We survey quay walls, piles and ship hulls, and divers still do most of that work. We want our own tethered underwater ROV with a stereo camera, whose pictures our software turns into a live 3D model.

1. Volume and cost: 30 a year, at a build cost of no more than €25,000 each. One-off tooling may cost €5,000 in all.
2. Depth: 300 m, in fresh and sea water. The camera unit will also serve on a deeper vehicle, so it needs 1,000 m.
3. Handling: within 750 x 750 x 450 mm and 60 kg. Two people carry it. A crane lifts it from one point, with 1,000 N allowed for snatch. The tether may pull 600 N, upward and aft.
4. Thrust: at least 200 N ahead, astern and to either side, and 130 N up and down. It must turn on the spot.
5. Pictures: the software takes lens spacings of 100 to 150 mm and images at least 2,300 pixels wide. The vehicle brings at least 2,500 lm.
6. Supply: our surface unit gives 300 V DC and 3 kW, 10 A continuous, limited at 15 A, with an emergency stop. The tether is 100 to 300 m long and has two power conductors and an earth, but no data cores.
7. Faults: a short in the propulsion supply must leave it able to surface and send pictures.
8. Buoyancy: it rises by itself when power fails, and can be trimmed for fresh or sea water.
9. Repair: the crew changes a thruster, a lamp or the camera on deck without opening the dry electronics.
10. Safety: a 12 mm finger can't reach moving blades from any handhold.
11. Shop: we are a small marine-equipment maker with machining, sheet-metal, welding and assembly. Local firms cast, mould, print, coat and make circuit boards for us.

---

## What the brief loads

At 300 m the water presses with 30 bar, and on the camera at 1,000 m with 100 bar. The hoist pulls 1,000 N, about twice the vehicle's weight (49.8 kg x 9.81 x 2 = 977 N). The tether pulls 600 N at the stern. Thrust is the daily load and reverses constantly.

## Thrust in four directions from 3 kW

A 100 mm ducted propeller at 3,500 rpm gives about 0.35 x 1,000 x 58.3² x 0.1⁴ = 119 N, taking 0.35 as its thrust coefficient. I count on 115 N ahead and 76 N astern.

| Question | Chosen | Weighed against it | Why that loses |
|---|---|---|---|
| Thrusters | four level at 45°, two upright | two fore-and-aft, one sideways, two upright | 2 x 76 = 152 N astern and 115 N sideways at most; 200 needed |
| Dry housing | rectangular box | tube | lighter, but the converters need a flat cooled floor and nine sockets need flat faces |
| Frame | 15 mm HDPE sheet | 5 mm aluminium | about 9 kg heavier in water, so some 13 litres more foam on a 19-litre float |
| Motor | dry, direct drive | flooded | each motor's speed controller and steel bearings need a dry space |
| Propulsion supply | three converters | one | a single short stops all six thrusters |

With the level thrusters at 45°, two push ahead and two astern in each direction: (2 x 115 + 2 x 76) x 0.707 = 270 N, before losses at the side plates. The upright pair gives 230 N one way and 152 N the other.

On 300 m of tether about 2.4 kW reaches the drives. Four at full thrust take 4 x 490 = 1,960 W. All six together get 87% of full thrust, so the controller measures the currents and scales the demands.

## Heavy below, light above

Two side plates carry two decks, whose tabs enter slots in the plates. Angle brackets pull the joints tight. The pressure box and camera stand on the lower deck, the level thrusters hang under the upper one, and the foam float lies on top. The centre of buoyancy then lies an estimated 49 mm above the centre of gravity, and this alone holds pitch.

The lifting eye stands over the centre of gravity. The float, bolted near its corners, acts as a beam that takes the pull to the sides. Both eyes grip the deck between 4 mm plates.

The level thrusters' wash meets the side plates up to 247 + 51 = 298 mm, so the windows rise to 300. Ending at 252, they would catch half of it when it runs outward: sideways, two thrusters at 115 N would lose half of 2 x 115 x 0.707, or 81 N, which leaves 189 of the 200 needed. The middle posts still clip 8% of the wash, at most 13 N, which leaves 257. The upper deck's brackets stand in pairs near its corners, clear of the wash. If the plates' end posts, 45 x 15 mm, bear the whole hoist, each takes about 250 N some 52 mm off its middle: 250/675 + 250 x 52/5,063 = about 3 MPa, where HDPE yields at about 25.

HDPE creeps under a screw. Frame screws therefore get locking nuts and only 1 N m, and those through the decks wide washers as well. The side plates' screws with nuts still lack these and need them: 1,000 N on a head's 47 mm² is 21 MPa, too near yield. Screws that end in blind threads, at the upright thrusters, the box and the camera, tighten on steel sleeves.

## One thruster, six times

| | Needed | Given |
|---|---|---|
| Torque | 1.1 N m at 3,500 rpm | 1.1 rated, 1.6 peak; no reducer |
| Current | 21 A | 30 A controller |
| Bearing thrust | 115 + 3 x 50.3 mm² = 266 N | front 608 bearing, at about a fifth of its static rating |
| Seal pressure | 30 bar | two seals in tandem, 40 bar each |

The controller sits in the thruster's tail, so each cable carries two power cores and a signal pair instead of three heavy phases. A cross pin turns the propeller both ways. The front bearing locates the shaft; the rear one floats against a wave washer. The housing is clamped in a saddle, where a dowel sets its position and angle.

Hands can reach the ducts from the hand slots and through the plates' windows, and vanes alone would leave gaps of nearly 50 mm. So every duct is guarded at both ends: four rings cross its mouth, 6.6 mm apart, with a disc over the turning nut, and two rings on the spider cross its rear. The widest gap, at the duct's wall, is 51.3 - 42.8 = 8.5 mm, too narrow for a 12 mm finger. Hands keep to the hand slots all the same while power is on.

## A flat box at 30 bar

The floor is 21 mm thick. As a clamped plate it sees 0.36 x 3 x (224/21)² = 123 MPa at its edge, against 240 MPa yield. The 12 mm walls thicken to 18 at the foot and blend into the floor with a 10 mm radius; this foot sees 150 MPa, and 225 in the proof test at 45 bar. A plain lid, 16 mm thick with its spigot, would reach 0.36 x 3 x (236/16)² = 235 MPa, so three ribs 22 mm high cross it. Before the proof test, the stress in the ribbed lid and round the walls' sockets must be worked out. The rear ducts hang 1.5 mm lower than the lid's top face, so the flange's rear corners are cut back to a 60 mm radius.

Each port has a face O-ring behind a 1 mm lip. The sea presses the ring against that lip, which keeps it off the thread.

## Two eyes that stay parallel

The lenses are 120 mm apart, on one dowelled carrier. Both window ports are cut in one set-up. Each window is toughened glass, 40 x 12 mm. Supported on its inner land, 26 to 29.3 mm across, it sees 1.2 x 10 x (14.65/12)² = 18 MPa at most at 100 bar, against 20 allowed. Annealed glass must not replace it.

The two 1,500 lm lamps sit at the side plates, 221 mm outboard of the nearest lens, so less lit silt lies in front of the lenses.

## Pieces for thirty vehicles

The tooling limit rules out moulds and die castings: even the propellers number only 90 a year of each hand.

| Pieces | Material | Process | What it asks |
|---|---|---|---|
| Side plates, decks | HDPE | routed | cutter reliefs at the tabs |
| Float | PVC foam, polyurea skin | routed, sprayed | rounded edges |
| Brackets; eye plates, tray | 316; aluminium 5052 | laser-cut; brackets bent once | constant thickness |
| Box, lid, camera housing, cover, carrier | aluminium 6061-T6 | milled | radii in the pockets |
| Motor housings, noses, caps, lamp bodies, window rings, port fittings | aluminium 6061-T6; acetal cushions | turned | round forms |
| Thruster mounts, lamp saddles | aluminium 6061-T6 | milled from plate | one profile, cross-drilled |
| Shafts | stainless steel 316 | turned, ground, chromed | stepped diameters |
| Ducts, spiders, propellers | PA12 | powder-printed | no draft |
| Circuit boards | FR4 | board line | keyed plugs |

Motors, controllers, converters, bearings, seals, glass, image sensors, LED modules, connectors and fasteners are bought. Zinc anodes on the box, the camera and every thruster mount guard the aluminium there; the lamps and eye plates have only their anodising, and still need anodes before use at sea.

## Leads and faults

A modem sends the network over the power conductors. Each propulsion converter feeds two thrusters behind its own 5 A fuse. The surface unit's 15 A is three times that rating, so a shorted converter is cut off and the vehicle restarts on four thrusters. Logic, lamps and camera have a converter of their own.

Nine cables plug into wet-mate sockets in the box's side walls, keyed by kind. Each is potted into its unit. None crosses a moving joint.

## Order of work

Thrusters, lamps and camera are closed on the bench. So is the box, which is vacuum-tested there. The level thrusters go on the upper deck, the box and camera on the lower one. The side plates join them; lamps and upright thrusters follow, then the plugs, the float and last the tether's dummy plug.

Changing a fuse means undoing 16 lid screws and drawing the lid out forward, over the camera.

## Check against the brief

| Need | Verdict |
|---|---|
| Cost | not costed, so open until quotes are in; routing, printing and shared thruster parts serve it, and no moulds are made |
| 300 m | to be tested, the box at 45 bar |
| Camera at 1,000 m | to be tested; the glass has little margin |
| Size | met: 638 x 650 x 400 mm over the screw heads |
| Mass | met by estimate: 49.8 kg of 60, about 25 for each of two carriers |
| Hoist, tether | eye bolts suffice (1,370 N upright, 980 N at 45°); so do the side plates, at about 3 MPa of 25; deck and float to be tested |
| Thrust | at least 257 N ahead, astern and sideways, 152 N in the weaker vertical direction, all calculated; to be tested with the guards on. The level four also turn it on the spot |
| Pictures, light | met: 120 mm, 2,688 pixels, 3,000 lm |
| Supply | met by scaling thrust to the tether's budget |
| Propulsion fault | to be tested |
| Buoyancy | 50.4 litres displaced at 300 m against 49.8 kg: only 0.6 kg light in fresh water, by estimate; to be weighed and trimmed in a tank, with more foam if it is too heavy. At sea about 1.3 kg more goes on the plates' spare holes |
| Repair | met: each unit unplugs with the box shut |
| Fingers | met: no gap over 8.5 mm at either end of any duct, centres closed |

Weak spots that stay open:

- Full surge acts about 60 mm above the centre of gravity: 270 x 0.06 = 16 N m, against a righting moment of 24 at most. The controller must ramp it, but steady thrust can still pitch it by up to 42°, less what drag takes back. That must be worked out, and weight moved lower if it is too much.
- The motors run at their full torque rating at full thrust. The brief's thrusts take at most 130/152 = 86% of that; the torque must be measured.
- The guards cost thrust, of which only 152 - 130 = 22 N is spare vertically. If they take more, the upright pair needs stronger motors.

design.py (build123d, millimetres) builds the pieces and their assembly, and ends with product, the parts list, where each made piece names the folder of its shop programs. Its other words: bodies: what moves as one, the first standing still; joins: how the copies of a body hold; joints: a tree, each at 0 in the pose drawn; flexible: thin and springy; cables: drawn only; order: each copy with the way it comes from, and how far; show: about six seconds of the product at work; yearly: how many are made in a year; spec: the ratings, loads, sizes and flows of such a product; drives: what moves each axis; balances: it walks, flies, swims or balances. Part 1 of 3:

FILE: design.py
"""Tethered inspection ROV with a stereo camera, four vectored thrusters and two vertical ones."""
import math

from build123d import *


# Threads and seals
PITCH = {2: 0.4, 3: 0.5, 4: 0.7, 5: 0.8, 6: 1, 8: 1.25, 16: 1.5, 20: 1.5, 24: 1.5}  # ports are fine-pitch
TAP_DRILL = {2: 1.6, 3: 2.5, 4: 3.3, 5: 4.2, 6: 5, 8: 6.8, 16: 14.5, 20: 18.5, 24: 22.5}
CLEAR = {2: 2.4, 3: 3.4, 4: 4.5, 5: 5.5, 6: 6.6, 8: 9, 20: 20.2}
CORD, GLAND_DEEP, GLAND_WIDE = 2, 1.5, 2.7  # O-ring cord and its groove
PORT_LIP = 1  # the wall between a port's thread and its O-ring's groove; the water presses the ring against it
LEAD = 0.5  # lead-in chamfer
# Each cable is potted in a cup of its unit. Its jacket ends in the resin and its cores are bared and tinned solid there, so no water
# creeps along it; a rubber dam on the cup's floor centres the cores and keeps the resin in while it sets
CUP_D, CUP_DEEP, JACKET_IN, DAM_T, GLUE_PLAY = 12, 20, 11, 2, 0.04
# A cable's jacket, and the diameter and offset of its cores; a thruster's and the camera's pairs are each drawn as one
CABLES = {"Thruster": (8, [(4.5, -1.6), (1.5, 2.6)]), "Camera": (8, [(3, -2), (3, 2)]), "Lamp": (5, [(1.6, -1), (1.6, 1)])}
PAD_T = 0.2  # thermal pads
ANODE_D, ANODE_T, ANODE_THREAD = 18, 8, 7.5  # zinc buttons on bare spots of the box, the camera and each thruster's mount

# Frame
SHEET, INSIDE, PLATE_L, HEIGHT = 15, 600, 610, 400
WALL_X = INSIDE / 2
LOWER_TOP, UPPER_TOP, DECK_BOW = 42, 330, 20
UPPER_UNDER = UPPER_TOP - SHEET
ARCH_DROP, SHOULDER_R, FOOT_R, PLATE_CHAMFER = 14, 55, 4, 1
HAND_L, HAND_H, HAND_R, HAND_Z, HAND_PITCH = 115, 32, 12, 361, 184
WINDOW = [(32, 110), (195, 110), (260, 197), (260, 252), (195, 252), (195, 300), (32, 300)]  # the level thrusters' wash passes from 196 to 298
WINDOW_R = 22
TAB_L, TAB_DEEP, TAB_PLAY, RELIEF_R = 66, 13, 0.3, 3.5  # the sheet may be 0.5 over its thickness
LOWER_TABS, UPPER_TABS = (-55, 165), (-175, 175)
LOWER_BRACKETS, UPPER_BRACKETS = (-228, -116, 72, 260), (-246, -215, 215, 246)  # the upper ones stand clear of the wash
SPARE_HOLES = [(y, z) for y in (-292, -172) for z in (64, 88)] + [(0, z) for z in (115, 149, 185)]
CLIP_Z, CLIP_W, CLIP_T, CLIP_REACH, CLIP_GAP = 131, 10, 1.2, 12, 0.2  # the lone screw on each post holds a P-clip for the front thruster's cable
BRACKET_LEG, BRACKET_W, BRACKET_T, BRACKET_R, BRACKET_HOLES = 52, 20, 2, 2, (18, 42)
DECK_NOTCH, DECK_NOTCH_R = [(60, -PLATE_L / 2), (36, -178)], 15
HATCH_D, HATCH_Y, WASH_D = 70, -115, 120
COOLING_W, COOLING_L, COOLING_Y = 170, 80, (40, 140)  # water reaches the box's floor
HULL_SINK_D, HULL_SINK, HULL_WASHER = 20, 8, (6.4, 18, 1.6)  # bolt heads and ISO 7093 washers lie inside the lower deck
# Screws that end in blind threads tighten on steel sleeves, so the HDPE's creep can't slacken them.
# Each sleeve is faced to its sheet's measured thickness, less the nip
NIP, SLEEVE_PLAY = 0.2, 0.2
POST_SLEEVE, HULL_SLEEVE = (5.3, 8, SHEET - NIP), (6.4, 10, SHEET - HULL_SINK - NIP)
TRIM, TRIM_AT = (50, 22, 16), [(-40, 295), (40, 295)]  # weights that level it in fresh water; more go on the spare holes at sea
WIDE_WASHER = (5.3, 15, 1)  # ISO 7093 M5: 6.5 MPa on the HDPE at the 1 N m that the frame's screws get
DECK_SINK_D, DECK_SINK = 16, 5  # heads and washers lie inside the upper deck, under the float
# The lifting eye stands over the centre of gravity, the tether's at the stern. Each ring lies fore and aft, in the plane of its pull,
# and grips the deck between two plates; the float, bolted down at its corners, is the beam that takes the pull to the sides
LIFT_Y, EYE_Y, EYE_SHANK, EYE_PLATE, EYE_PLATE_R = 16, 262, 40, (44, 60, 4), 8

# Float
FLOAT_X, FLOAT_Y, FLOAT_H = 299, 304, 68
FLOAT_NOTCH, FLOAT_STERN_NOTCH = [(97, -FLOAT_Y), (58, -200)], (32, 225)
FLOAT_WAIST, FLOAT_EAR, BAY_R = 265, (250, 238), 60  # room for fingers and for the vertical thrusters
FLOAT_CORNER, FLOAT_TOP_R, FLOAT_UNDER_R = 21, 18, 8
FLOAT_BOLTS = [(sx * 200, sy * 266) for sx in (-1, 1) for sy in (-1, 1)]  # their nuts hang under the deck
FLOAT_SINK_D, FLOAT_SINK, FLOAT_WASHER_T = 28, 25, 1.5
FLOAT_HATCH_D, LIFT_WELL, LIFT_WELL_R = 50, (58, 68), 14  # ways for the tether's plug and for a shackle

# Thruster: z runs from the duct's mouth to the tail, +x toward its mount
THRUST_X, THRUST_Y, THRUST_ANGLE, MOUNT_H, CLAMP_Z = 130, 270, 45, 68, 112  # the rear pair mirrors the front
DUCT_L, DUCT_D, DUCT_BELLY, DUCT_BORE, DUCT_LIP, DUCT_THROAT = 55, 111, 113, 102.6, 1.5, 16
VANES, VANE_T, VANE_TURN, VANE_Z, GUARD_D, GUARD_BORE = 6, 2, 15, (2, 12), 28, 24
GUARD_RINGS, GUARD_PITCH, GUARD_RING_T, GUARD_RING_H = 4, 7.8, 1.2, 5  # keep fingers out of the ducts' mouths
GUARD_CAP = (0.5, 2.5)  # start and thickness of the disc that closes the centre, 1 clear of the turning shaft
REAR_GUARD, REAR_GUARD_Z, REAR_RIB = (42.8, 34.2), 49, (16, 26)  # the spider's guard rings, outermost first, their start, and the start and length of their ribs
PROP_D, PROP_PITCH, BLADES, HUB_D, HUB_Z, PIN_Z, PIN_D, PIN_L = 100, 85, 3, 28, (14, 44), 41, 3, 20
BLADE = [(10, 24, 4.5), (20, 34, 4), (31, 44, 3.2), (42, 53, 2.4), (52, 58, 1.8)]  # radius, chord, thickness
BLADE_EDGE = 1
ARMS, ARM_T, ARM_W, ARM_R, ARM_Z, ARM_BOSS, PILOT_D = 3, 6, 10, 52, 50, 8, 2.3
ARM_TURN = 60  # no duct screw points at the sheet that carries the thruster
SPIDER_Z, SPIDER_LIP_D = 46, 12
SPIDER_PCD, SPIDER_SLEEVE = 38, (3.2, 5, 5)  # the spider has screws of its own, which tighten on steel sleeves
MOTOR_D, FLANGE_D, FLANGE_PCD, BOSS_D = 48, 56, 49, 26
NOSE_Z, FLANGE_Z, HOUSING_Z, SPIGOT_Z, FLANGE_END, TAPER_END, TAIL_Z = 48, 60, 68, 76, 82, 88, 181
STATOR_D, STATOR_BORE, STACK_Z, END_TURN, END_TURN_D = 42, 24, (83, 136), 6, 38
ROTOR_D, ROTOR_BORE, MOTOR_BORE = 23, 10, STATOR_D + 0.05
FRONT_BEARING, FRONT_BEARING_Z = (8, 12.5, 22, 7), 64  # 608: bore, inner ring, outside, width; thrust and 30 bar put 266 N on it, a fifth of its static rating
REAR_BEARING, REAR_BEARING_Z = (8, 11.5, 19, 6), 148  # 698
WAVE_WASHER = (15.9, 18.7, 0.5)  # the front bearing locates the shaft; the rear one slides in its seat against this spring
SHAFT_CLIP = (7.6, 0.9, 0.8, 1.5, 3.2)  # DIN 471 8: groove and its width; the ring's thickness, width and lugs
BORE_CLIP = (23, 1.1, 1, 2.5, 4.2)  # DIN 472 22, likewise; with the shoulders they hold both rings of the 608 both ways
# Two seals in tandem, with grease between them, run on a hard-chromed track; their steel cases are pressed in
OUTER_SEAL_D, INNER_SEAL_D, SEAL_W, GREASE_W, SEAL_PRESS = 20, 16, 5, 2, 0.08
SEAL_TRACK, CHROME = 7.97, 0.03  # the track over its chrome, within 0.01, which the 608's bore of 7.992 to 8 passes; the steel is ground under size
SHAFT_D, COLLAR_D, SHAFT_Z, PROP_M, THREAD_ROOT = 8, 12, 4, 5, 3.8
PROP_SEAT = 7  # the seals' lips pass clear of the pin's hole, and the nut's washer stops on this step at 2 N m
CHAMBER_D, CHAMBER_Z = 36, 159
PHASE_HOLE, PHASE_R, PHASE_STEP = 4, 14, 26  # a hole for each 2.5 mm2 lead; threaded first, the leads clock the stator
DRIVER_D, DRIVER_H, DRIVER_PCD = 34, 10, 27
TAIL_T, TAIL_SPIGOT, TAIL_PCD, TAIL_CONE_D, NECK_D, NECK_Z, CABLE_BORE = 4, 8, 42, 33, 16, 203, 8.5
MOUNT_T, FOOT_W, FOOT_T, STEM_W, RING_R, EAR_Y, EAR_T, SLIT, CLAMP_Y, SCREW_GAP, MOUNT_FILLET = 30, 50, 14, 20, 29, 38, 12, 1, 33, 16, 4.5
FOOT_SCREW_Y, POST_THREAD, MOUNT_ANODE_X = 19.5, 16, 42
FOOT_PIN_D, FOOT_PIN_L, FOOT_PIN_SLIP = 4, 16, 4.1  # two dowels locate the foot on its sheet
KEY_PIN_D, KEY_PIN_L, KEY_PIN_OUT, KEY_HOLE = 3, 8, 1.2, (3.1, 1.4)  # a dowel in the saddle sets the motor along and about its axis

# Pressure box: its origin is the middle of its underside
BOX_Y, BOX_W, BOX_L, BOX_H, BOX_R = 90, 260, 290, 140, 26
BOX_WALL, BOX_FLOOR = 12, 21
HAUNCH_T, HAUNCH_H, HAUNCH_R = 18, 28, 10  # the wall's foot is thickened and blended into the floor: 150 MPa at 30 bar, 225 at the 45 bar proof test
RIM, RIM_T, LID_T, LID_SPIGOT, SPIGOT_PLAY = 13, 9, 10, 6, 0.1
STERN_R = 60  # the flange's rear corners are cut back, so the lid lifts off its spigot under the rear ducts
LID_CORD, LID_GROOVE_W, LID_GROOVE_DEEP = 3.5, 4.8, 2.6
RIB_H, RIB_L = 22, 280  # low enough for a 2 mm cutter to reach the ports' grooves beside them
RIBS = [(-60, 20), (10, 36), (70, 20)]  # y and width
LID_SCREWS = ([(x, s * (BOX_L + RIM) / 2) for s in (-1, 1) for x in (-90, -30, 30, 90)]
              + [(s * (BOX_W + RIM) / 2, y) for s in (-1, 1) for y in (-99, -33, 33, 99)])
LID_KEY_AT, LID_KEY_D, LID_KEY_L, LID_KEY_HOLE = (0, (BOX_L + RIM) / 2), 5, 14, 6  # on this dowel the lid seats one way round only
BOX_BOLTS = [(sx * 100, sy * 85) for sx in (-1, 1) for sy in (-1, 1)]
BOX_ANODES = [(-60, 32), (60, 32)]  # x and z on the rear wall
BOX_BRACKET_Y = 60
# side, y, z of each cable's port
PORT_HIGH, PORT_LOW = 108, 73
PORTS = {"front left": (-1, -45, PORT_HIGH), "front right": (1, -60, PORT_LOW), "rear right": (1, 95, PORT_HIGH), "rear left": (-1, 95, PORT_HIGH),
         "vertical left": (-1, 35, PORT_HIGH), "vertical right": (1, 35, PORT_HIGH), "camera": (-1, -5, PORT_LOW),
         "lamp left": (-1, -100, PORT_HIGH), "lamp right": (1, -20, PORT_HIGH)}
PORT_M, PORT_STUD, PORT_RELIEF = 20, 24, 3  # the XT60 plug on a thruster socket's leads, 16.7 across, passes the thread's 18.5 core
# Wet-mate connectors: z runs outward from the box's wall. A socket screws into the wall, and a red sleeve draws the cable's plug onto it
WET_STUD, WET_AF, WET_HEX = 14, 28, 8
WET_FACE, WET_COLLAR, WET_PIN_L, WET_END = 22, 30, 10, 57  # where plug and socket meet, the end of the plug's collar, its pins and its end
LOCKS = {"small": (25, 36, 20, 14, 20), "large": (33, 25, 24, 18, 24)}  # a sleeve's grip d and length, neck d, flutes and thread
LOCK_Z, LOCK_FLUTE_D = (9, 49), 5
# Each kind's sleeve, and the diameter, x and y of its contacts and guide pin; a plug fits one way round, and its own kind only
CONNECTORS = {"Thruster": ("large", [(4, -4, 3), (4, 4, 3), (2, -3, -5), (2, 3, -5)]),
              "Camera": ("large", [(2, x, y) for x in (-5, 0, 5) for y in (0, 4.5)] + [(3, 0, -5)]),
              "Lamp": ("small", [(2, -3, 2), (2, 3, 2), (3, 0, -3.5)])}
PORT_NUT_AF, PORT_NUT_H = 26, 6  # a nut inside draws the camera's penetrator home, so its cable isn't twisted
GRIP_D, GRIP_L, PENETRATOR_NECK_D, PENETRATOR_L, FLUTES, FLUTE_D, FLUTE_DEEP = 25, 30, 20, 40, 10, 8, 0.8
SHOULDER_D, SHOULDER_T = 31, 3  # a plain shoulder covers the O-ring's groove
TETHER_AT, SENSOR_AT, PLUG_AT = (-95, -35.5), (-8, -92), (48, -106)  # a rib holds the socket's hexagon while its nut is tightened from inside
SENSOR_M, PLUG_M = 16, 24
LID_PORTS = [(SENSOR_AT, SENSOR_M), (PLUG_AT, PLUG_M)]
PLUG_AF, PLUG_D, PLUG_H, PLUG_STUD = 50, 56, 13, 15
SOCKET_D, SOCKET_H, SLEEVE_D, SLEEVE_H, SENSOR_D, SENSOR_H = 28, 70, 34, 46, 26, 42

# Inside the box
BRICK, BRICK_HOLES, BRICKS = (61, 117, 13), (50.8, 106.7), [(x, 56) for x in (-70, 0, 70)]  # full bricks, with holes for M3
BRICK_PINS = {"input minus": (-9, -1, 2), "enable": (0, -1, 1), "input plus": (9, -1, 2),  # x, end and diameter, in line with the holes
              "sense minus": (-18, 1, 1), "output minus": (-10, 1, 3), "output plus": (10, 1, 3), "sense plus": (18, 1, 1)}
PIN_PLAY, POWER_SPACER = 0.3, (3.2, 6, 4)
MODULES = {"filter": ((-74, -69), (56, 62, 28)), "logic": ((-21, -69), (38, 62, 18)), "modem": ((28, -69), (46, 62, 20)), "hub": ((79, -69), (44, 44, 14))}
MODULE_EAR, MODULE_EAR_T = 10, 2
TRAY_STANDOFF, CLINCH_H, CLINCH_D = 40, 8, 4.2
TRAY_Y, TRAY_W, TRAY_L, TRAY_T, TRAY_HOLES, TRAY_SLOT = -68, 196, 110, 2, (184, 88), (12, 60)
SUPPLY_AT, SUPPLY, SUPPLY_PLUG, SUPPLY_HOLES = (-52, 47), (32, 13, 12), (30, 11, 14), 40  # the lid's plug and its socket, at the tray's rear edge
PCB_T, POWER_BOARD, CONTROL_BOARD, CONTROL_HOLES, CONTROL_X = 1.6, (64, 120), (104, 76), (94, 66), -42
COMPUTER, COMPUTER_HOLES, COMPUTER_X = (56, 85, 17), (49, 78), 58
FUSE_Y, FUSE_PEG = 10, 2.4
POWER_OUT, POWER_INLET, POWER_SENSE = [(-11, -15), (11, -15)], (-17, -41), (26, 36)
CONTROL_PULSE = [(-35 + 14 * i, 30) for i in range(6)]
CONTROL_CURRENT = [(-14 + 13 * i, -30) for i in range(len(BRICKS))]
CONTROL_PLUGS = {"supply": (-44, 16), "lamp left": (-44, 0), "lamp right": (-44, -16), "five volts": (44, 14), "serial": (44, -1),
                 "leak": (44, -16), "depth": (28, -30), "camera": (-37, -30), "network": (-26, -30)}
PROBE, PROBE_AT = (24, 8, 2), (14, -20)
EARTH_AT, LID_EARTH_AT, LUG_T, LUG_BARREL, LUG_L, LOCK_T = (-96, -13), (-95, -62), 0.8, 4, 12, 0.9

# Stereo camera: z runs from its face to the rear, +y down
CAMERA_Y, CAMERA_W, CAMERA_H, CAMERA_L, COVER_T, BASELINE = -314, 208, 84, 74, 12, 120
CAMERA_WALL, CAMERA_FRONT, COVER_SPIGOT, CAMERA_CHAMFER = 14, 23, 5, 1  # for 100 bar
RETAINER_D, RETAINER_T, RETAINER_PCD, CUSHION_D, CUSHION_BORE, CUSHION_T = 58, 4, 49, 38, 33, 1
GLASS_D, GLASS_T, APERTURE, GLASS_RING = 40, 12, 26, 32
COVER_GROOVE, COVER_SCREW_IN, COVER_PORT_X = 3, 4.5, -40
CAMERA_BOLTS, CAMERA_BOLT_Z = (-28, 28), 13
CARRIER, LENS_HOLE, CARRIER_SCREWS, CARRIER_DOWELS = (160, 40, 10), 22, [(-30, 12), (30, -12)], [(-30, -12), (30, 12)]
IMAGER, IMAGER_HOLES, ENCODER, ENCODER_HOLES, ENCODER_STANDOFF = 32, 26, (48, 38, 8), (40, 30), 10
IMU, IMU_X = (24, 22, 9), 48  # the compass sits inside the cover, over 200 from any thruster's cable

# Lamp: z runs from its face to the rear, +x toward the side plate
LAMP_Y, LAMP_Z, LAMP_D, LAMP_L, LAMP_NECK_D, LAMP_NECK_Z, LAMP_BORE = -306, 136, 38, 80, 16, 92, 6
BEZEL_T, BEZEL_PCD, LAMP_APERTURE = 4, 33, 22
LAMP_GLASS_D, LAMP_GLASS_T, LAMP_RING_D, LAMP_RING_DEEP, LED_Z, LED_D, LED_PCD = 26, 6, 28.3, 2, 18, 21, 16
LEAD_WAY = (10, 62)  # diameter and end of the bore behind the LEDs
SADDLE_Z, SADDLE_W, SADDLE_WALL, SADDLE_FOOT, SADDLE_GAP, SADDLE_SCREW_Y, SADDLE_Y = 38, 28, 4.5, 7, 0.5, 32, 38
WAIST_D, WAIST_Z = 36, (SADDLE_Z - SADDLE_W / 2 - 0.1, SADDLE_Z + SADDLE_W / 2 + 0.1)  # seat of the saddle

DOWN, UP = (Align.CENTER, Align.CENTER, Align.MAX), (Align.CENTER, Align.CENTER, Align.MIN)


def frame(origin, z_dir, x_dir=None):
    return Plane(origin, x_dir=x_dir, z_dir=z_dir).location


def grid(size, at=(0, 0)):
    return [(at[0] + sx * size[0] / 2, at[1] + sy * size[1] / 2) for sx in (-1, 1) for sy in (-1, 1)]


def ring(pcd, count, start=0):
    turns = [math.radians(start + 360 * i / count) for i in range(count)]
    return [(pcd / 2 * math.cos(a), pcd / 2 * math.sin(a)) for a in turns]


def on_top(points, z):
    """Places on a face that looks up."""
    return [Pos(x, y, z) for x, y in points]


def on_underside(points, z):
    """Places on a face that looks down."""
    return [Pos(x, y, z) * Rot(180, 0, 0) for x, y in points]


def half_section(points):
    """(diameter, z) corners as a face to revolve about Z."""
    with BuildSketch(Plane.XZ) as half:
        Polygon(*[(d / 2, z) for d, z in points], align=None)
    return half.sketch


def bore(d, depth):
    Cylinder(d / 2, depth, align=DOWN, mode=Mode.SUBTRACT)


def tapped(m, depth):
    """A blind thread with two pitches of drilled hole under it."""
    bore(m, depth)
    bore(TAP_DRILL[m], depth + 2 * PITCH[m])


def port_ring(m):
    """The bore of a port's O-ring, and of its groove."""
    return m + 2 * PORT_LIP


def port(m, depth, plain=False):
    """A fine thread or a plain hole through a wall, with the face groove for its O-ring."""
    bore(CLEAR[m] if plain else m, depth)
    with Locations((0, 0, -GLAND_DEEP)):
        add(make_ring(port_ring(m), port_ring(m) + 2 * GLAND_WIDE, GLAND_DEEP), mode=Mode.SUBTRACT)


def at_height(sketch, z):
    return sketch.moved(Pos(0, 0, z))


def corners_at(sketch, points):
    return [v for v in sketch.vertices() if any(math.dist((v.X, v.Y), p) < 0.01 for p in points)]


def mirrored(half):
    """A symmetric outline from its right half."""
    return half + [(-x, y) for x, y in reversed(half)]


# ---- Places ----
def level_thruster(sx, sy):
    a = math.radians(THRUST_ANGLE)
    return frame((sx * THRUST_X, sy * THRUST_Y, UPPER_UNDER - MOUNT_H), (sx * math.sin(a), -sy * math.cos(a), 0), (0, 0, 1))


VERTICAL_X = WALL_X - MOUNT_H
THRUSTERS = {"front left": level_thruster(-1, -1), "front right": level_thruster(1, -1),
             "rear right": level_thruster(1, 1), "rear left": level_thruster(-1, 1),
             "vertical left": frame((-VERTICAL_X, 0, UPPER_TOP), (0, 0, -1), (-1, 0, 0)),
             "vertical right": frame((VERTICAL_X, 0, UPPER_TOP), (0, 0, -1), (1, 0, 0))}
MOTORS = list(THRUSTERS.values())
BOX = Pos(0, BOX_Y, LOWER_TOP)
LID = BOX * Pos(0, 0, BOX_H)
TRAY_Z = BOX_FLOOR + TRAY_STANDOFF
TRAY = BOX * Pos(0, TRAY_Y, TRAY_Z)
BRICK_Z, DRIVER_Z = BOX_FLOOR + PAD_T, CHAMBER_Z + PAD_T
POWER_Z = BRICK_Z + BRICK[2] + POWER_SPACER[2]
EARTH, LID_EARTH = BOX * Pos(*EARTH_AT, BOX_FLOOR), LID * on_underside([LID_EARTH_AT], -LID_SPIGOT)[0]
CAMERA = frame((0, CAMERA_Y, LOWER_TOP + CAMERA_H / 2), (0, 1, 0), (1, 0, 0))
LAMPS = [frame((s * (WALL_X - LAMP_D / 2), LAMP_Y, LAMP_Z), (0, 1, 0), (s, 0, 0)) for s in (-1, 1)]
EYES = [(s * BASELINE / 2, 0) for s in (-1, 1)]
TETHER_HATCH = (TETHER_AT[0], BOX_Y + TETHER_AT[1])
PORT_FACES = {name: frame((s * BOX_W / 2, y, z), (s, 0, 0), (0, 1, 0)) for name, (s, y, z) in PORTS.items()}

# A bracket's foot lies along its +x on the deck, its upright along its +z
LOWER_CORNERS = [frame((s * WALL_X, y, LOWER_TOP), (0, 0, 1), (-s, 0, 0)) for s in (-1, 1) for y in LOWER_BRACKETS]
UPPER_CORNERS = [frame((s * WALL_X, y, UPPER_UNDER), (0, 0, -1), (-s, 0, 0)) for s in (-1, 1) for y in UPPER_BRACKETS]
BOX_CORNERS = [frame((s * BOX_W / 2, BOX_Y + BOX_BRACKET_Y, LOWER_TOP), (0, 0, 1), (s, 0, 0)) for s in (-1, 1)]
FOOT_SEATS = [Pos(h, 0, BRACKET_T) for h in BRACKET_HOLES]
UPRIGHT_SEATS = [frame((BRACKET_T, 0, h), (1, 0, 0)) for h in BRACKET_HOLES]
OUTSIDE_SEATS = [frame((-SHEET, 0, h), (-1, 0, 0)) for h in BRACKET_HOLES]
MOUNT_STATIONS = [CLAMP_Z + s * SCREW_GAP / 2 for s in (-1, 1)]
FOOT_SCREWS = [(s * FOOT_SCREW_Y, z) for s in (-1, 1) for z in MOUNT_STATIONS]  # four through a deck; the middle two serve on a side plate
FOOT_PINS = [(s * FOOT_SCREW_Y, CLAMP_Z) for s in (-1, 1)]
EYE_BOLTS = [(0, EYE_Y), (0, LIFT_Y)]
CLIPS = [frame((s * WALL_X, 0, CLIP_Z), (-s, 0, 0), (0, 0, 1)) for s in (-1, 1)]


def in_plan(places):
    return [(p.position.X, p.position.Y) for p in places]


# ---- Frame ----
PLATE_SCREWS = ([(y, LOWER_TOP + h) for y in LOWER_BRACKETS for h in BRACKET_HOLES]
                + [(y, UPPER_UNDER - h) for y in UPPER_BRACKETS for h in BRACKET_HOLES]
                + [(LAMP_Y + SADDLE_Z, LAMP_Z + s * SADDLE_SCREW_Y) for s in (-1, 1)]
                + SPARE_HOLES)
PLATE_SLEEVES = [(0, UPPER_TOP - z) for z in MOUNT_STATIONS]
PLATE_PINS = [(y, UPPER_TOP - z) for y, z in FOOT_PINS]
TAB_SLOTS = [(y, LOWER_TOP - SHEET / 2) for y in LOWER_TABS] + [(y, UPPER_TOP - SHEET / 2) for y in UPPER_TABS]


def plate_outline():
    half, shoulder = PLATE_L / 2, HEIGHT - ARCH_DROP
    with BuildSketch() as outline:
        with BuildLine():
            Polyline((-half, shoulder), (-half, 0), (half, 0), (half, shoulder))
            ThreePointArc((half, shoulder), (0, HEIGHT), (-half, shoulder))
        make_face()
        fillet(outline.vertices().group_by(Axis.Y)[-1], SHOULDER_R)
        fillet(outline.vertices().group_by(Axis.Y)[0], FOOT_R)
    return outline.sketch


def plate_windows():
    with BuildSketch() as windows:
        Polygon(*WINDOW, align=None)
        fillet(windows.vertices(), WINDOW_R)
        mirror(about=Plane.YZ)
        with Locations(*[(i * HAND_PITCH, HAND_Z) for i in (-1, 0, 1)]):
            RectangleRounded(HAND_L, HAND_H, HAND_R)
    return windows.sketch


def plate_slots():
    with BuildSketch() as slots:
        with Locations(*TAB_SLOTS):
            RectangleRounded(TAB_L + 2 * RELIEF_R, SHEET + 2 * TAB_PLAY, RELIEF_R)
    return slots.sketch


def make_side_plate():
    with BuildPart() as plate:
        extrude(plate_outline(), SHEET, dir=(0, 0, 1))
        extrude(plate_windows(), SHEET, dir=(0, 0, 1), mode=Mode.SUBTRACT)
        chamfer(plate.edges().group_by(Axis.Z)[0] + plate.edges().group_by(Axis.Z)[-1], PLATE_CHAMFER)
        extrude(plate_slots(), SHEET, mode=Mode.SUBTRACT)
        for points, d in ((PLATE_SCREWS, CLEAR[5]), (PLATE_SLEEVES, POST_SLEEVE[1] + SLEEVE_PLAY), (PLATE_PINS, FOOT_PIN_SLIP), ([(0, CLIP_Z)], CLEAR[4])):
            with Locations(*on_top(points, SHEET)):
                bore(d, SHEET)
    return plate.part


def add_tabs(stations):
    """Tabs on both edges of a deck, with a relief for the router at each root."""
    with Locations(*[(s * WALL_X, y) for s in (-1, 1) for y in stations]):
        Rectangle(2 * TAB_DEEP, TAB_L)
    with Locations(*[(s * WALL_X, y + e * (TAB_L / 2 + RELIEF_R)) for s in (-1, 1) for y in stations for e in (-1, 1)]):
        SlotOverall(3 * RELIEF_R, 2 * RELIEF_R, mode=Mode.SUBTRACT)


LOWER_DECK_SCREWS = in_plan(c * s for c in LOWER_CORNERS + BOX_CORNERS for s in FOOT_SEATS) + TRIM_AT
LOWER_DECK_BOLTS = [(x, BOX_Y + y) for x, y in BOX_BOLTS] + [(x, CAMERA_Y + CAMERA_BOLT_Z) for x in CAMERA_BOLTS]
UPPER_DECK_SCREWS = in_plan(c * s for c in UPPER_CORNERS for s in FOOT_SEATS)
UPPER_DECK_MOUNTS = in_plan(m * Pos(0, y, z) for m in MOTORS[:4] for y, z in FOOT_SCREWS)
UPPER_DECK_PINS = in_plan(m * Pos(0, y, z) for m in MOTORS[:4] for y, z in FOOT_PINS)


def outer_edges(part):
    """The outline of a flat piece, on both its faces."""
    faces = part.faces().filter_by(Plane.XY).sort_by(Axis.Z)
    return faces[0].outer_wire().edges() + faces[-1].outer_wire().edges()


def lower_deck_shape():
    half = PLATE_L / 2
    with BuildSketch() as deck:
        with BuildLine():
            ThreePointArc((-WALL_X, -half), (0, -half - DECK_BOW), (WALL_X, -half))
            Line((WALL_X, -half), (WALL_X, half))
            ThreePointArc((WALL_X, half), (0, half + DECK_BOW), (-WALL_X, half))
            Line((-WALL_X, half), (-WALL_X, -half))
        make_face()
        add_tabs(LOWER_TABS)
        with Locations((-VERTICAL_X + 10, -10), (VERTICAL_X - 10, -10)):
            Circle(WASH_D / 2, mode=Mode.SUBTRACT)  # lets the vertical thruster's wash through
        with Locations(*[(0, y) for y in COOLING_Y]):
            RectangleRounded(COOLING_W, COOLING_L, WINDOW_R, mode=Mode.SUBTRACT)
    return deck.sketch


def make_lower_deck():
    with BuildPart() as deck:
        extrude(lower_deck_shape(), SHEET, dir=(0, 0, 1))
        chamfer(outer_edges(deck), PLATE_CHAMFER)
        with Locations(*on_top(LOWER_DECK_SCREWS, SHEET)):
            bore(CLEAR[5], SHEET)
        with Locations(*on_underside(LOWER_DECK_BOLTS, 0)):
            bore(HULL_SLEEVE[1] + SLEEVE_PLAY, SHEET)
            bore(HULL_SINK_D, HULL_SINK)
    return deck.part


def upper_deck_shape():
    with BuildSketch() as deck:
        Polygon(*mirrored(DECK_NOTCH[::-1] + [(WALL_X, -PLATE_L / 2), (WALL_X, PLATE_L / 2)]), align=None)
        fillet(corners_at(deck, mirrored(DECK_NOTCH)), DECK_NOTCH_R)
        add_tabs(UPPER_TABS)
        with Locations((-VERTICAL_X, 0), (VERTICAL_X, 0)):
            Circle(WASH_D / 2, mode=Mode.SUBTRACT)
        with Locations(TETHER_HATCH, (0, HATCH_Y)):
            Circle(HATCH_D / 2, mode=Mode.SUBTRACT)
    return deck.sketch


def mount_sinks():
    """A recess for each pair of screws of a thruster's foot."""
    with BuildSketch() as sinks:
        for motor in MOTORS[:4]:
            axis = motor.z_axis.direction
            with Locations(*in_plan(motor * Pos(0, y, z) for y, z in FOOT_PINS)):
                SlotCenterToCenter(SCREW_GAP, DECK_SINK_D, rotation=math.degrees(math.atan2(axis.Y, axis.X)))
    return sinks.sketch


def make_upper_deck():
    with BuildPart() as deck:
        extrude(upper_deck_shape(), SHEET, dir=(0, 0, 1))
        chamfer(outer_edges(deck), PLATE_CHAMFER)
        for points, d in ((UPPER_DECK_SCREWS + UPPER_DECK_MOUNTS, CLEAR[5]), (UPPER_DECK_PINS, FOOT_PIN_SLIP), (FLOAT_BOLTS, CLEAR[6]), (EYE_BOLTS, CLEAR[8])):
            with Locations(*on_top(points, SHEET)):
                bore(d, SHEET)
        with Locations(*on_top(UPPER_DECK_SCREWS, SHEET)):
            bore(DECK_SINK_D, DECK_SINK)
        extrude(at_height(mount_sinks(), SHEET), -DECK_SINK, mode=Mode.SUBTRACT)
    return deck.part


def make_eye_plate():
    with BuildPart() as plate:
        with BuildSketch():
            RectangleRounded(*EYE_PLATE[:2], EYE_PLATE_R)
            Circle(CLEAR[8] / 2, mode=Mode.SUBTRACT)
        extrude(amount=EYE_PLATE[2])
    return plate.part


def make_bracket():
    outer = BRACKET_R + BRACKET_T
    with BuildPart() as bracket:
        with BuildSketch(Plane.XZ):
            with Locations((BRACKET_LEG, BRACKET_LEG)):
                RectangleRounded(2 * BRACKET_LEG, 2 * BRACKET_LEG, outer)
                RectangleRounded(2 * (BRACKET_LEG - BRACKET_T), 2 * (BRACKET_LEG - BRACKET_T), BRACKET_R, mode=Mode.SUBTRACT)
        extrude(amount=BRACKET_W / 2, both=True)
        for leg in (Plane.XY, Plane.ZY):  # round ends
            with BuildSketch(leg):
                SlotOverall(2 * BRACKET_LEG, BRACKET_W)
            extrude(amount=BRACKET_LEG, both=True, mode=Mode.INTERSECT)
        with Locations(*FOOT_SEATS, *UPRIGHT_SEATS):
            bore(CLEAR[5], BRACKET_T)
    return bracket.part


def float_outline():
    stern_x, stern_y = FLOAT_STERN_NOTCH
    side = [(FLOAT_X, FLOAT_Y), (FLOAT_X, FLOAT_EAR[0]), (FLOAT_WAIST, FLOAT_EAR[1]), (FLOAT_WAIST, BAY_R), (VERTICAL_X - BAY_R, BAY_R)]
    half = FLOAT_NOTCH[::-1] + [(x, -y) for x, y in side] + side[::-1] + [(stern_x, FLOAT_Y), (stern_x, stern_y)]
    with BuildSketch() as outline:
        Polygon(*mirrored(half), align=None)
        bay = mirrored([(VERTICAL_X - BAY_R, s * BAY_R) for s in (-1, 1)])
        fillet(corners_at(outline, [p for p in mirrored(half) if p not in bay]), FLOAT_CORNER)
        fillet(corners_at(outline, bay), BAY_R - 5)
    return outline.sketch


def lift_well():
    with BuildSketch() as well:
        with Locations((0, LIFT_Y)):
            RectangleRounded(*LIFT_WELL, LIFT_WELL_R)
    return well.sketch


def make_float():
    with BuildPart() as block:
        extrude(float_outline(), FLOAT_H, dir=(0, 0, 1))
        fillet(block.edges().group_by(Axis.Z)[-1], FLOAT_TOP_R)
        fillet(block.edges().group_by(Axis.Z)[0], FLOAT_UNDER_R)
        with Locations(*on_top([TETHER_HATCH], FLOAT_H)):
            bore(FLOAT_HATCH_D, FLOAT_H)
        extrude(lift_well(), FLOAT_H, mode=Mode.SUBTRACT)
        with Locations(*on_top(FLOAT_BOLTS, FLOAT_H)):
            bore(CLEAR[6], FLOAT_H)
            bore(FLOAT_SINK_D, FLOAT_SINK)
    return block.part


# ---- Thruster: turned outlines are (diameter, z) ----
FLANGE_TURN = ARM_TURN - 30  # the nose's screws lie on one side of each arm, the spider's on the other
FLANGE_SCREWS, SPIDER_SCREWS = ring(FLANGE_PCD, ARMS, FLANGE_TURN), ring(SPIDER_PCD, ARMS, ARM_TURN + 30)
FLANGE_THREAD, SPIDER_THREAD, SPIDER_SEAT = 9, 7.5, FLANGE_Z - SPIDER_SLEEVE[2]
TAIL_SCREWS, DRIVER_SCREWS = ring(TAIL_PCD, 3), ring(DRIVER_PCD, 2, 90)
PHASES = [ring(2 * PHASE_R, 1, i * PHASE_STEP)[0] for i in (-1, 0, 1)]
FRONT_SEAT, REAR_SEAT = FRONT_BEARING[2] + 0.02, REAR_BEARING[2] + 0.02
FRONT_SHOULDER, SHAFT_END = FRONT_BEARING_Z + FRONT_BEARING[3], REAR_BEARING_Z + REAR_BEARING[3]
REAR_SHOULDER = SHAFT_END + WAVE_WASHER[2]
HOUSING_FRONT = [(FLANGE_D - 2 * LEAD, HOUSING_Z), (FLANGE_D, HOUSING_Z + LEAD), (FLANGE_D, FLANGE_END)]
HOUSING_REAR = [(MOTOR_D - 2 * LEAD, TAIL_Z), (MOTOR_D, TAIL_Z - LEAD), (MOTOR_D, TAPER_END), (FLANGE_D, FLANGE_END)]
HOUSING_BORE = [(MOTOR_BORE + 1, HOUSING_Z), (MOTOR_BORE, HOUSING_Z + 1.5), (MOTOR_BORE, STACK_Z[1]), (END_TURN_D + 2, STACK_Z[1]),
                (END_TURN_D + 2, REAR_BEARING_Z), (REAR_SEAT + 2 * LEAD, REAR_BEARING_Z), (REAR_SEAT, REAR_BEARING_Z + LEAD),
                (REAR_SEAT, REAR_SHOULDER), (17, REAR_SHOULDER)]
HOUSING_RELIEF = (17, REAR_SHOULDER + 1)  # clears the bearing's inner ring
HOUSING_CHAMBER = [(CHAMBER_D + 1, TAIL_Z), (CHAMBER_D, TAIL_Z - 1.5), (CHAMBER_D, CHAMBER_Z)]


def make_motor_housing():
    with BuildPart() as housing:
        revolve(half_section(HOUSING_BORE[::-1] + HOUSING_FRONT + HOUSING_REAR[-2::-1] + HOUSING_CHAMBER
                             + [(0, CHAMBER_Z), (0, HOUSING_RELIEF[1]), HOUSING_RELIEF]), Axis.Z)
        with Locations(*on_underside(FLANGE_SCREWS, HOUSING_Z)):
            tapped(3, FLANGE_THREAD)
        with Locations(*on_top(TAIL_SCREWS, TAIL_Z)):
            tapped(3, 7)
        with Locations(*on_top(DRIVER_SCREWS, CHAMBER_Z)):
            tapped(3, 7)
        with Locations(*on_top(PHASES, CHAMBER_Z)):
            bore(PHASE_HOLE, CHAMBER_Z - REAR_BEARING_Z)
        with Locations(frame((MOTOR_D / 2, 0, CLAMP_Z), (1, 0, 0))):
            bore(*KEY_HOLE)
    return housing.part


def groove(inner, outer, a, b):
    """Cuts a groove about Z between two diameters, from a to b."""
    revolve(half_section([(inner, a), (outer, a), (outer, b), (inner, b)]), Axis.Z, mode=Mode.SUBTRACT)


def seal_groove(root, z):
    """Cuts the groove of a radial O-ring, with its middle at z."""
    groove(root, root + 10, z - GLAND_WIDE / 2, z + GLAND_WIDE / 2)


NOSE_RING, TAIL_RING = (STATOR_D - 2 * GLAND_DEEP, HOUSING_Z + 4), (CHAMBER_D - 2 * GLAND_DEEP, TAIL_Z - 4)  # root, z
NOSE_FRONT = [(BOSS_D - 2 * LEAD, NOSE_Z), (BOSS_D, NOSE_Z + LEAD), (BOSS_D, FLANGE_Z), (FLANGE_D - 2 * LEAD, FLANGE_Z), (FLANGE_D, FLANGE_Z + LEAD)]
NOSE_REAR = [(STATOR_D - 2 * LEAD, SPIGOT_Z), (STATOR_D, SPIGOT_Z - LEAD), (STATOR_D, HOUSING_Z), (FLANGE_D - 2 * LEAD, HOUSING_Z),
             (FLANGE_D, HOUSING_Z - LEAD), (FLANGE_D, FLANGE_Z + LEAD)]
NOSE_SEAT = [(FRONT_SEAT + 2 * LEAD, SPIGOT_Z), (FRONT_SEAT, SPIGOT_Z - LEAD), (FRONT_SEAT, FRONT_BEARING_Z), (19, FRONT_BEARING_Z),
             (19, FRONT_BEARING_Z - 1.5), (SHAFT_D + 1, FRONT_BEARING_Z - 1.5)]
INNER_SEAL_Z = NOSE_Z + SEAL_W + GREASE_W
NOSE_GLAND = [(OUTER_SEAL_D + 0.6, NOSE_Z), (OUTER_SEAL_D, NOSE_Z + 0.8), (OUTER_SEAL_D, NOSE_Z + SEAL_W), (INNER_SEAL_D + 0.6, NOSE_Z + SEAL_W),
              (INNER_SEAL_D, NOSE_Z + SEAL_W + 0.8), (INNER_SEAL_D, INNER_SEAL_Z + SEAL_W), (SHAFT_D + 1, INNER_SEAL_Z + SEAL_W)]
BORE_CLIP_Z, SHAFT_CLIP_Z = (FRONT_SHOULDER, FRONT_SHOULDER + BORE_CLIP[1]), (FRONT_BEARING_Z - SHAFT_CLIP[1], FRONT_BEARING_Z)


def make_motor_nose():
    with BuildPart() as nose:
        revolve(half_section(NOSE_FRONT + NOSE_REAR[-2::-1] + NOSE_SEAT + NOSE_GLAND[::-1]), Axis.Z)
        seal_groove(*NOSE_RING)
        groove(SHAFT_D, BORE_CLIP[0], *BORE_CLIP_Z)
        with Locations(*on_underside(SPIDER_SCREWS, FLANGE_Z)):
            tapped(3, SPIDER_THREAD)
        with Locations(*on_top(FLANGE_SCREWS, HOUSING_Z)):
            bore(CLEAR[3], HOUSING_Z - FLANGE_Z)
    return nose.part


TAIL_PILOT, TAIL_FACE = CHAMBER_D - 0.05, TAIL_Z - TAIL_SPIGOT
TAIL_FRONT = [(TAIL_PILOT - 2 * LEAD, TAIL_FACE), (TAIL_PILOT, TAIL_FACE + LEAD), (TAIL_PILOT, TAIL_Z), (MOTOR_D - 2 * LEAD, TAIL_Z),
              (MOTOR_D, TAIL_Z + LEAD), (MOTOR_D, TAIL_Z + TAIL_T)]
TAIL_REAR = [(NECK_D - 2, NECK_Z), (NECK_D, NECK_Z - 1), (NECK_D, TAIL_Z + 13), (TAIL_CONE_D, TAIL_Z + 7), (TAIL_CONE_D, TAIL_Z + TAIL_T), (MOTOR_D, TAIL_Z + TAIL_T)]
TAIL_RECESS = (20, TAIL_Z)  # room for the cable's cores


def make_tail_cap():
    with BuildPart() as cap:
        revolve(half_section(TAIL_FRONT + TAIL_REAR[-2::-1]
                             + [(CABLE_BORE, NECK_Z), (CABLE_BORE, TAIL_RECESS[1]), TAIL_RECESS, (TAIL_RECESS[0], TAIL_FACE)]), Axis.Z)
        with Locations((0, 0, NECK_Z)):
            bore(CUP_D, CUP_DEEP)
        seal_groove(*TAIL_RING)
        with Locations(*on_top(TAIL_SCREWS, TAIL_Z + TAIL_T)):
            bore(CLEAR[3], TAIL_T)
    return cap.part


JOURNAL, TRACK_CORE, ROTOR_SEAT = SHAFT_D + 0.006, SEAL_TRACK - 2 * CHROME, ROTOR_BORE - 0.03
THREAD_END, TRACK_Z = HUB_Z[0], (HUB_Z[1] + 2.5, FRONT_BEARING_Z - 2.5)
SHAFT_FRONT = [(THREAD_ROOT, SHAFT_Z), (PROP_M, SHAFT_Z + 0.6), (PROP_M, THREAD_END), (PROP_SEAT - 0.3, THREAD_END), (PROP_SEAT, THREAD_END + 0.3),
               (PROP_SEAT, HUB_Z[1] + 0.5), (TRACK_CORE, TRACK_Z[0]), (TRACK_CORE, TRACK_Z[1]), (JOURNAL, TRACK_Z[1] + 0.5), (JOURNAL, FRONT_SHOULDER),
               (COLLAR_D, FRONT_SHOULDER), (COLLAR_D, STACK_Z[0])]
SHAFT_REAR = [(JOURNAL - 2 * LEAD, SHAFT_END), (JOURNAL, SHAFT_END - LEAD), (JOURNAL, REAR_BEARING_Z), (ROTOR_SEAT - 0.6, REAR_BEARING_Z),
              (ROTOR_SEAT, REAR_BEARING_Z - 0.3), (ROTOR_SEAT, STACK_Z[0]), (COLLAR_D, STACK_Z[0])]


def make_shaft():
    with BuildPart() as shaft:
        revolve(half_section([(0, SHAFT_Z)] + SHAFT_FRONT + SHAFT_REAR[-2::-1] + [(0, SHAFT_END)]), Axis.Z)
        groove(THREAD_ROOT, COLLAR_D, THREAD_END - 2, THREAD_END)
        groove(SHAFT_CLIP[0], COLLAR_D, *SHAFT_CLIP_Z)
        with Locations((0, 0, PIN_Z)):
            Cylinder(PIN_D / 2, COLLAR_D, rotation=(90, 0, 0), mode=Mode.SUBTRACT)
    return shaft.part

def blade_section(radius, chord, thickness):
    """A lens section that works both ways, set at the pitch angle of its radius."""
    angle = math.degrees(math.atan(PROP_PITCH / (2 * math.pi * radius)))
    with BuildSketch(Plane.YZ.offset(radius) * Pos(0, sum(HUB_Z) / 2) * Rot(0, 0, angle)) as lens:
        with BuildLine():
            for s in (-1, 1):
                ThreePointArc((-chord / 2, s * BLADE_EDGE / 2), (0, s * thickness / 2), (chord / 2, s * BLADE_EDGE / 2))
                Line((s * chord / 2, -BLADE_EDGE / 2), (s * chord / 2, BLADE_EDGE / 2))
        make_face()
    return lens.sketch


def make_propeller():
    front, rear = HUB_Z
    with BuildPart() as blade:
        loft([blade_section(*row) for row in BLADE])
        Cylinder(PROP_D / 2, 2 * rear, rotation=(0, 0, 180), align=UP, mode=Mode.INTERSECT)
    with BuildPart() as propeller:
        revolve(half_section([(PROP_SEAT + 0.2, front), (HUB_D - 4, front), (HUB_D, front + 3), (HUB_D, rear), (PROP_SEAT + 0.2, rear)]), Axis.Z)
        with PolarLocations(0, BLADES):
            add(blade.part)
        with Locations((0, 0, PIN_Z - PIN_D / 2)):  # the drive pin's slot
            Box(PIN_D + 0.2, PIN_L + 1, rear, align=UP, mode=Mode.SUBTRACT)
    return propeller.part


def make_left_propeller():
    with BuildPart() as propeller:
        add(mirror(make_propeller(), Plane.XZ, mode=Mode.PRIVATE))
    return propeller.part


DUCT_SEAT_R = DUCT_D / 2 - 0.8
DUCT_SCREWS = [Rot(0, 0, ARM_TURN + 360 * i / ARMS) * frame((DUCT_SEAT_R, 0, ARM_Z), (1, 0, 0), (0, 0, 1)) for i in range(ARMS)]


def make_duct():
    mouth, outside, throat = DUCT_D / 2 - DUCT_LIP, DUCT_D / 2, DUCT_BORE / 2
    with BuildPart() as duct:
        with BuildSketch(Plane.XZ):
            with BuildLine():
                ThreePointArc((mouth, DUCT_LIP / 2), (mouth + DUCT_LIP / 2, 0), (outside, DUCT_LIP / 2))
                ThreePointArc((outside, DUCT_LIP / 2), (DUCT_BELLY / 2, DUCT_L / 2), (outside - 0.5, DUCT_L))
                Polyline((outside - 0.5, DUCT_L), (throat + 1, DUCT_L), (throat, DUCT_L - 2), (throat, DUCT_THROAT))
                TangentArc((throat, DUCT_THROAT), (mouth, DUCT_LIP / 2), tangent=(0, -1))
            make_face()
        revolve(axis=Axis.Z)
        with BuildSketch(Plane.XY.offset(VANE_Z[0])):
            Circle(GUARD_D / 2)
            with PolarLocations(0, VANES, VANE_TURN):
                Rectangle(outside - DUCT_LIP / 2, VANE_T, align=(Align.MIN, Align.CENTER))
            Circle(GUARD_BORE / 2, mode=Mode.SUBTRACT)
        extrude(amount=VANE_Z[1] - VANE_Z[0])
        with BuildSketch(Plane.XY.offset(VANE_Z[0])):
            for i in range(GUARD_RINGS, 0, -1):
                Circle(GUARD_D / 2 + i * GUARD_PITCH)
                Circle(GUARD_D / 2 + i * GUARD_PITCH - GUARD_RING_T, mode=Mode.SUBTRACT)
        extrude(amount=GUARD_RING_H)
        with Locations((0, 0, GUARD_CAP[0])):
            Cylinder((GUARD_D + GUARD_BORE) / 4, GUARD_CAP[1], align=UP)
        with PolarLocations(0, ARMS, ARM_TURN):  # seats for the spider's arms
            with Locations((0, 0, ARM_Z - ARM_W / 2)):
                Box(ARM_R, ARM_BOSS + 0.4, ARM_W + 1, align=(Align.MIN, Align.CENTER, Align.MIN), mode=Mode.SUBTRACT)
        with Locations(*DUCT_SCREWS):
            bore(3.2, 5)
            Cylinder(3.2, 3, align=UP, mode=Mode.SUBTRACT)
    return duct.part


def make_spider():
    with BuildPart() as arm:
        with BuildSketch(Plane.YZ.offset(BOSS_D / 2 + 2)):
            with Locations((0, ARM_Z + 3)):
                SlotOverall(ARM_W + 3, ARM_T + 1, rotation=90)
        with BuildSketch(Plane.YZ.offset(ARM_R - 11)):
            with Locations((0, ARM_Z)):
                SlotOverall(ARM_W - 1, ARM_T, rotation=90)
        loft()
        with BuildSketch(Plane.YZ.offset(ARM_R - 11)):
            with Locations((0, ARM_Z)):
                RectangleRounded(ARM_BOSS, ARM_W, 3)
        extrude(amount=11)
        with Locations(frame((ARM_R, 0, ARM_Z), (1, 0, 0))):
            bore(PILOT_D, 9)
    with BuildPart() as spider:
        revolve(half_section([(SPIDER_LIP_D, SPIDER_Z), (HUB_D + 2, SPIDER_Z), (FLANGE_D, FLANGE_Z - 3), (FLANGE_D, FLANGE_Z),
                              (BOSS_D + 1.4, FLANGE_Z), (BOSS_D + 0.4, FLANGE_Z - LEAD), (BOSS_D + 0.4, NOSE_Z - 0.1), (SPIDER_LIP_D, NOSE_Z - 0.1)]), Axis.Z)
        with PolarLocations(0, ARMS, ARM_TURN):
            add(arm.part)
        with BuildSketch(Plane.XY.offset(FLANGE_Z)):  # notches round the heads of the nose's screws
            with PolarLocations(FLANGE_PCD / 2 + 3, ARMS, FLANGE_TURN):
                SlotCenterToCenter(6, 6.4)
        extrude(amount=SPIDER_Z - FLANGE_Z, mode=Mode.SUBTRACT)
        with BuildSketch(Plane.XY.offset(REAR_GUARD_Z)):  # keeps fingers out from behind; a rib stands midway between the arms
            for r in REAR_GUARD:
                Circle(r)
                Circle(r - GUARD_RING_T, mode=Mode.SUBTRACT)
            with PolarLocations(REAR_RIB[0], ARMS, ARM_TURN + 60):
                Rectangle(REAR_RIB[1], VANE_T, align=(Align.MIN, Align.CENTER))
        extrude(amount=GUARD_RING_H)
        with Locations(*on_top(SPIDER_SCREWS, FLANGE_Z)):
            bore(SPIDER_SLEEVE[1] + 0.2, SPIDER_SLEEVE[2])
        with Locations(*on_top(SPIDER_SCREWS, SPIDER_SEAT)):
            bore(7.6, SPIDER_SEAT - SPIDER_Z)
    return spider.part


CLAMP_SCREWS = [(s * CLAMP_Y, z) for s in (-1, 1) for z in MOUNT_STATIONS]
MOUNT_ANODE = Pos(MOUNT_ANODE_X, 0, CLAMP_Z + MOUNT_T / 2)


def clamp_half(stem):
    """Half of the clamp ring with its two ears, on the +x side of the slit; with stem, the foot as well."""
    with BuildSketch() as half:
        Circle(RING_R)
        Rectangle(2 * EAR_T, 2 * EAR_Y)
        if stem:
            Rectangle(MOUNT_H, STEM_W, align=(Align.MIN, Align.CENTER))
            with Locations((MOUNT_H - FOOT_T / 2, 0)):
                Rectangle(FOOT_T, FOOT_W)
        split(bisect_by=Plane.YZ.offset(SLIT / 2))
        fillet([v for v in half.vertices() if v.X > SLIT and (abs(math.hypot(v.X, v.Y) - RING_R) < 0.01 and abs(v.Y) > 1 or abs(abs(v.Y) - STEM_W / 2) < 0.01)], MOUNT_FILLET)
        Circle(MOTOR_D / 2, mode=Mode.SUBTRACT)
    return half.sketch


def make_mount():
    with BuildPart() as mount:
        extrude(clamp_half(True).moved(Pos(0, 0, CLAMP_Z)), MOUNT_T / 2, both=True)
        with Locations(*[frame((SLIT / 2, y, z), (-1, 0, 0)) for y, z in CLAMP_SCREWS]):
            bore(CLEAR[4], EAR_T)
        with Locations(*[frame((MOUNT_H, 0, z), (1, 0, 0)) for z in MOUNT_STATIONS]):
            tapped(5, POST_THREAD)
        with Locations(*[frame((MOUNT_H, y, z), (1, 0, 0)) for y, z in FOOT_SCREWS]):
            bore(CLEAR[5], FOOT_T)
        with Locations(*[frame((MOUNT_H, y, z), (1, 0, 0)) for y, z in FOOT_PINS]):
            bore(FOOT_PIN_D, FOOT_T)
        with Locations(frame((MOTOR_D / 2 - KEY_PIN_OUT, 0, CLAMP_Z), (-1, 0, 0))):
            bore(KEY_PIN_D, KEY_PIN_L + 1)
        with Locations(MOUNT_ANODE):
            tapped(4, ANODE_THREAD)
    return mount.part


def make_mount_cap():
    with BuildPart() as cap:
        extrude(clamp_half(False).moved(Pos(0, 0, CLAMP_Z)), MOUNT_T / 2, both=True)
        with Locations(*[frame((SLIT / 2, y, z), (-1, 0, 0)) for y, z in CLAMP_SCREWS]):
            bore(CLEAR[4], EAR_T)
    return cap.part


# ---- Pressure box ----
def box_plan(out=0):
    """The box's outline, grown by out."""
    with BuildSketch() as plan:
        RectangleRounded(BOX_W + 2 * out, BOX_L + 2 * out, BOX_R + out)
    return plan.sketch


def flange_plan():
    with BuildSketch() as plan:
        Rectangle(BOX_W + 2 * RIM, BOX_L + 2 * RIM)
        fillet(plan.vertices().group_by(Axis.Y)[-1], STERN_R)
        fillet(plan.vertices().group_by(Axis.Y)[0], BOX_R + RIM)
    return plan.sketch


def well_plan():
    """The cavity's outline between the haunches."""
    with BuildSketch() as plan:
        RectangleRounded(BOX_W - 2 * HAUNCH_T, BOX_L - 2 * HAUNCH_T, 2 * HAUNCH_R)
    return plan.sketch


BRICK_SCREWS = [p for at in BRICKS for p in grid(BRICK_HOLES, at)]
MODULE_SCREWS = [(x, y + s * (size[1] + MODULE_EAR) / 2) for (x, y), size in MODULES.values() for s in (-1, 1)]
TRAY_POSTS = grid(TRAY_HOLES, (0, TRAY_Y))
FLOOR_SCREWS = MODULE_SCREWS + TRAY_POSTS + [EARTH_AT]
ANODE_SEATS = [frame((x, BOX_L / 2, z), (0, 1, 0)) for x, z in BOX_ANODES]
FLOOR_THREAD, BRICK_THREAD, BOX_BOLT_THREAD, BRACKET_THREAD, LID_THREAD = 9, 7.5, 13, 7.5, 7.5


def make_box():
    with BuildPart() as box:
        extrude(box_plan(), BOX_H)
        extrude(at_height(flange_plan(), BOX_H), -RIM_T)
        extrude(at_height(box_plan(-BOX_WALL), BOX_FLOOR + HAUNCH_H), BOX_H, mode=Mode.SUBTRACT)
        extrude(at_height(well_plan(), BOX_FLOOR), HAUNCH_H, mode=Mode.SUBTRACT)
        fillet(box.edges().filter_by_position(Axis.Z, BOX_FLOOR, BOX_FLOOR + 1), HAUNCH_R)
        extrude(at_height(box_plan((LID_GROOVE_W - BOX_WALL) / 2) - box_plan((-LID_GROOVE_W - BOX_WALL) / 2), BOX_H), -LID_GROOVE_DEEP, mode=Mode.SUBTRACT)
        chamfer(box.faces().filter_by(Plane.XY).group_by(Axis.Z)[-1].sort_by(SortBy.AREA)[0].inner_wires()[0].edges(), LEAD)
        with Locations(*on_top(LID_SCREWS, BOX_H)):
            bore(5, RIM_T)
        with Locations(*on_top(FLOOR_SCREWS, BOX_FLOOR)):
            tapped(4, FLOOR_THREAD)
        with Locations(*on_top(BRICK_SCREWS, BOX_FLOOR)):
            tapped(3, BRICK_THREAD)
        with Locations((*LID_KEY_AT, BOX_H)):
            bore(LID_KEY_D, RIM_T)
        with Locations(*ANODE_SEATS):
            tapped(4, ANODE_THREAD)
        with Locations(*on_underside(BOX_BOLTS, 0)):
            tapped(6, BOX_BOLT_THREAD)
        with Locations(*[frame((s * BOX_W / 2, BOX_BRACKET_Y, h), (s, 0, 0)) for s in (-1, 1) for h in BRACKET_HOLES]):
            tapped(5, BRACKET_THREAD)
        with Locations(*PORT_FACES.values()):
            port(PORT_M, BOX_WALL)
    return box.part


def lid_ribs():
    with BuildSketch() as ribs:
        for y, width in RIBS:
            with Locations((0, y)):
                SlotOverall(RIB_L, width)
    return ribs.sketch


def make_lid():
    with BuildPart() as lid:
        extrude(flange_plan(), LID_T)
        extrude(box_plan(-BOX_WALL - SPIGOT_PLAY), -LID_SPIGOT)
        chamfer(lid.edges().group_by(Axis.Z)[0], LEAD)
        extrude(at_height(lid_ribs(), LID_T), RIB_H)
        with Locations(*on_top(LID_SCREWS, LID_T)):
            bore(CLEAR[5], LID_T)
        for at, m in LID_PORTS:
            with Locations((*at, LID_T)):
                port(m, LID_T + LID_SPIGOT)
        with Locations((*TETHER_AT, LID_T)):
            port(PORT_M, LID_T + LID_SPIGOT, plain=True)
        with Locations(*on_underside([LID_EARTH_AT], -LID_SPIGOT)):
            tapped(4, LID_THREAD)
        with Locations(*on_underside([LID_KEY_AT], 0)):
            bore(CLEAR[LID_KEY_D], LID_KEY_HOLE)
    return lid.part


def stud(m, length):
    """The threaded end of a port fitting, from its tip to the shoulder at z = 0."""
    return [(m - 2, -length), (m, 1 - length), (m, 0)]


def thread_relief(m):
    """Cuts the run-out groove of a port fitting, under its shoulder."""
    groove(m - 2.2, m + 1, -PORT_RELIEF, 0)


PENETRATOR_INNER = stud(PORT_M, PORT_STUD) + [(SHOULDER_D, 0), (SHOULDER_D, SHOULDER_T)]
PENETRATOR_OUTER = [(PENETRATOR_NECK_D - 2, PENETRATOR_L), (PENETRATOR_NECK_D, PENETRATOR_L - 1), (PENETRATOR_NECK_D, GRIP_L),
                    (GRIP_D - 2, GRIP_L), (GRIP_D, GRIP_L - 1), (GRIP_D, SHOULDER_T), (SHOULDER_D, SHOULDER_T)]
PENETRATOR_FLUTES = ring(GRIP_D + FLUTE_D - 2 * FLUTE_DEEP, FLUTES)


def make_penetrator():
    with BuildPart() as penetrator:
        revolve(half_section(PENETRATOR_INNER + PENETRATOR_OUTER[-2::-1] + [(CABLE_BORE, PENETRATOR_L), (CABLE_BORE, -PORT_STUD)]), Axis.Z)
        thread_relief(PORT_M)
        with Locations((0, 0, PENETRATOR_L)):
            bore(CUP_D, CUP_DEEP)
        with Locations(*on_top(PENETRATOR_FLUTES, GRIP_L)):
            bore(FLUTE_D, GRIP_L - SHOULDER_T)
    return penetrator.part


PLUG_STUD_END = stud(PLUG_M, PLUG_STUD) + [(PLUG_D, 0), (PLUG_D, PLUG_H - 1)]
PLUG_HEAD = [(PLUG_AF - 2, PLUG_H), (PLUG_D, PLUG_H - 1)]
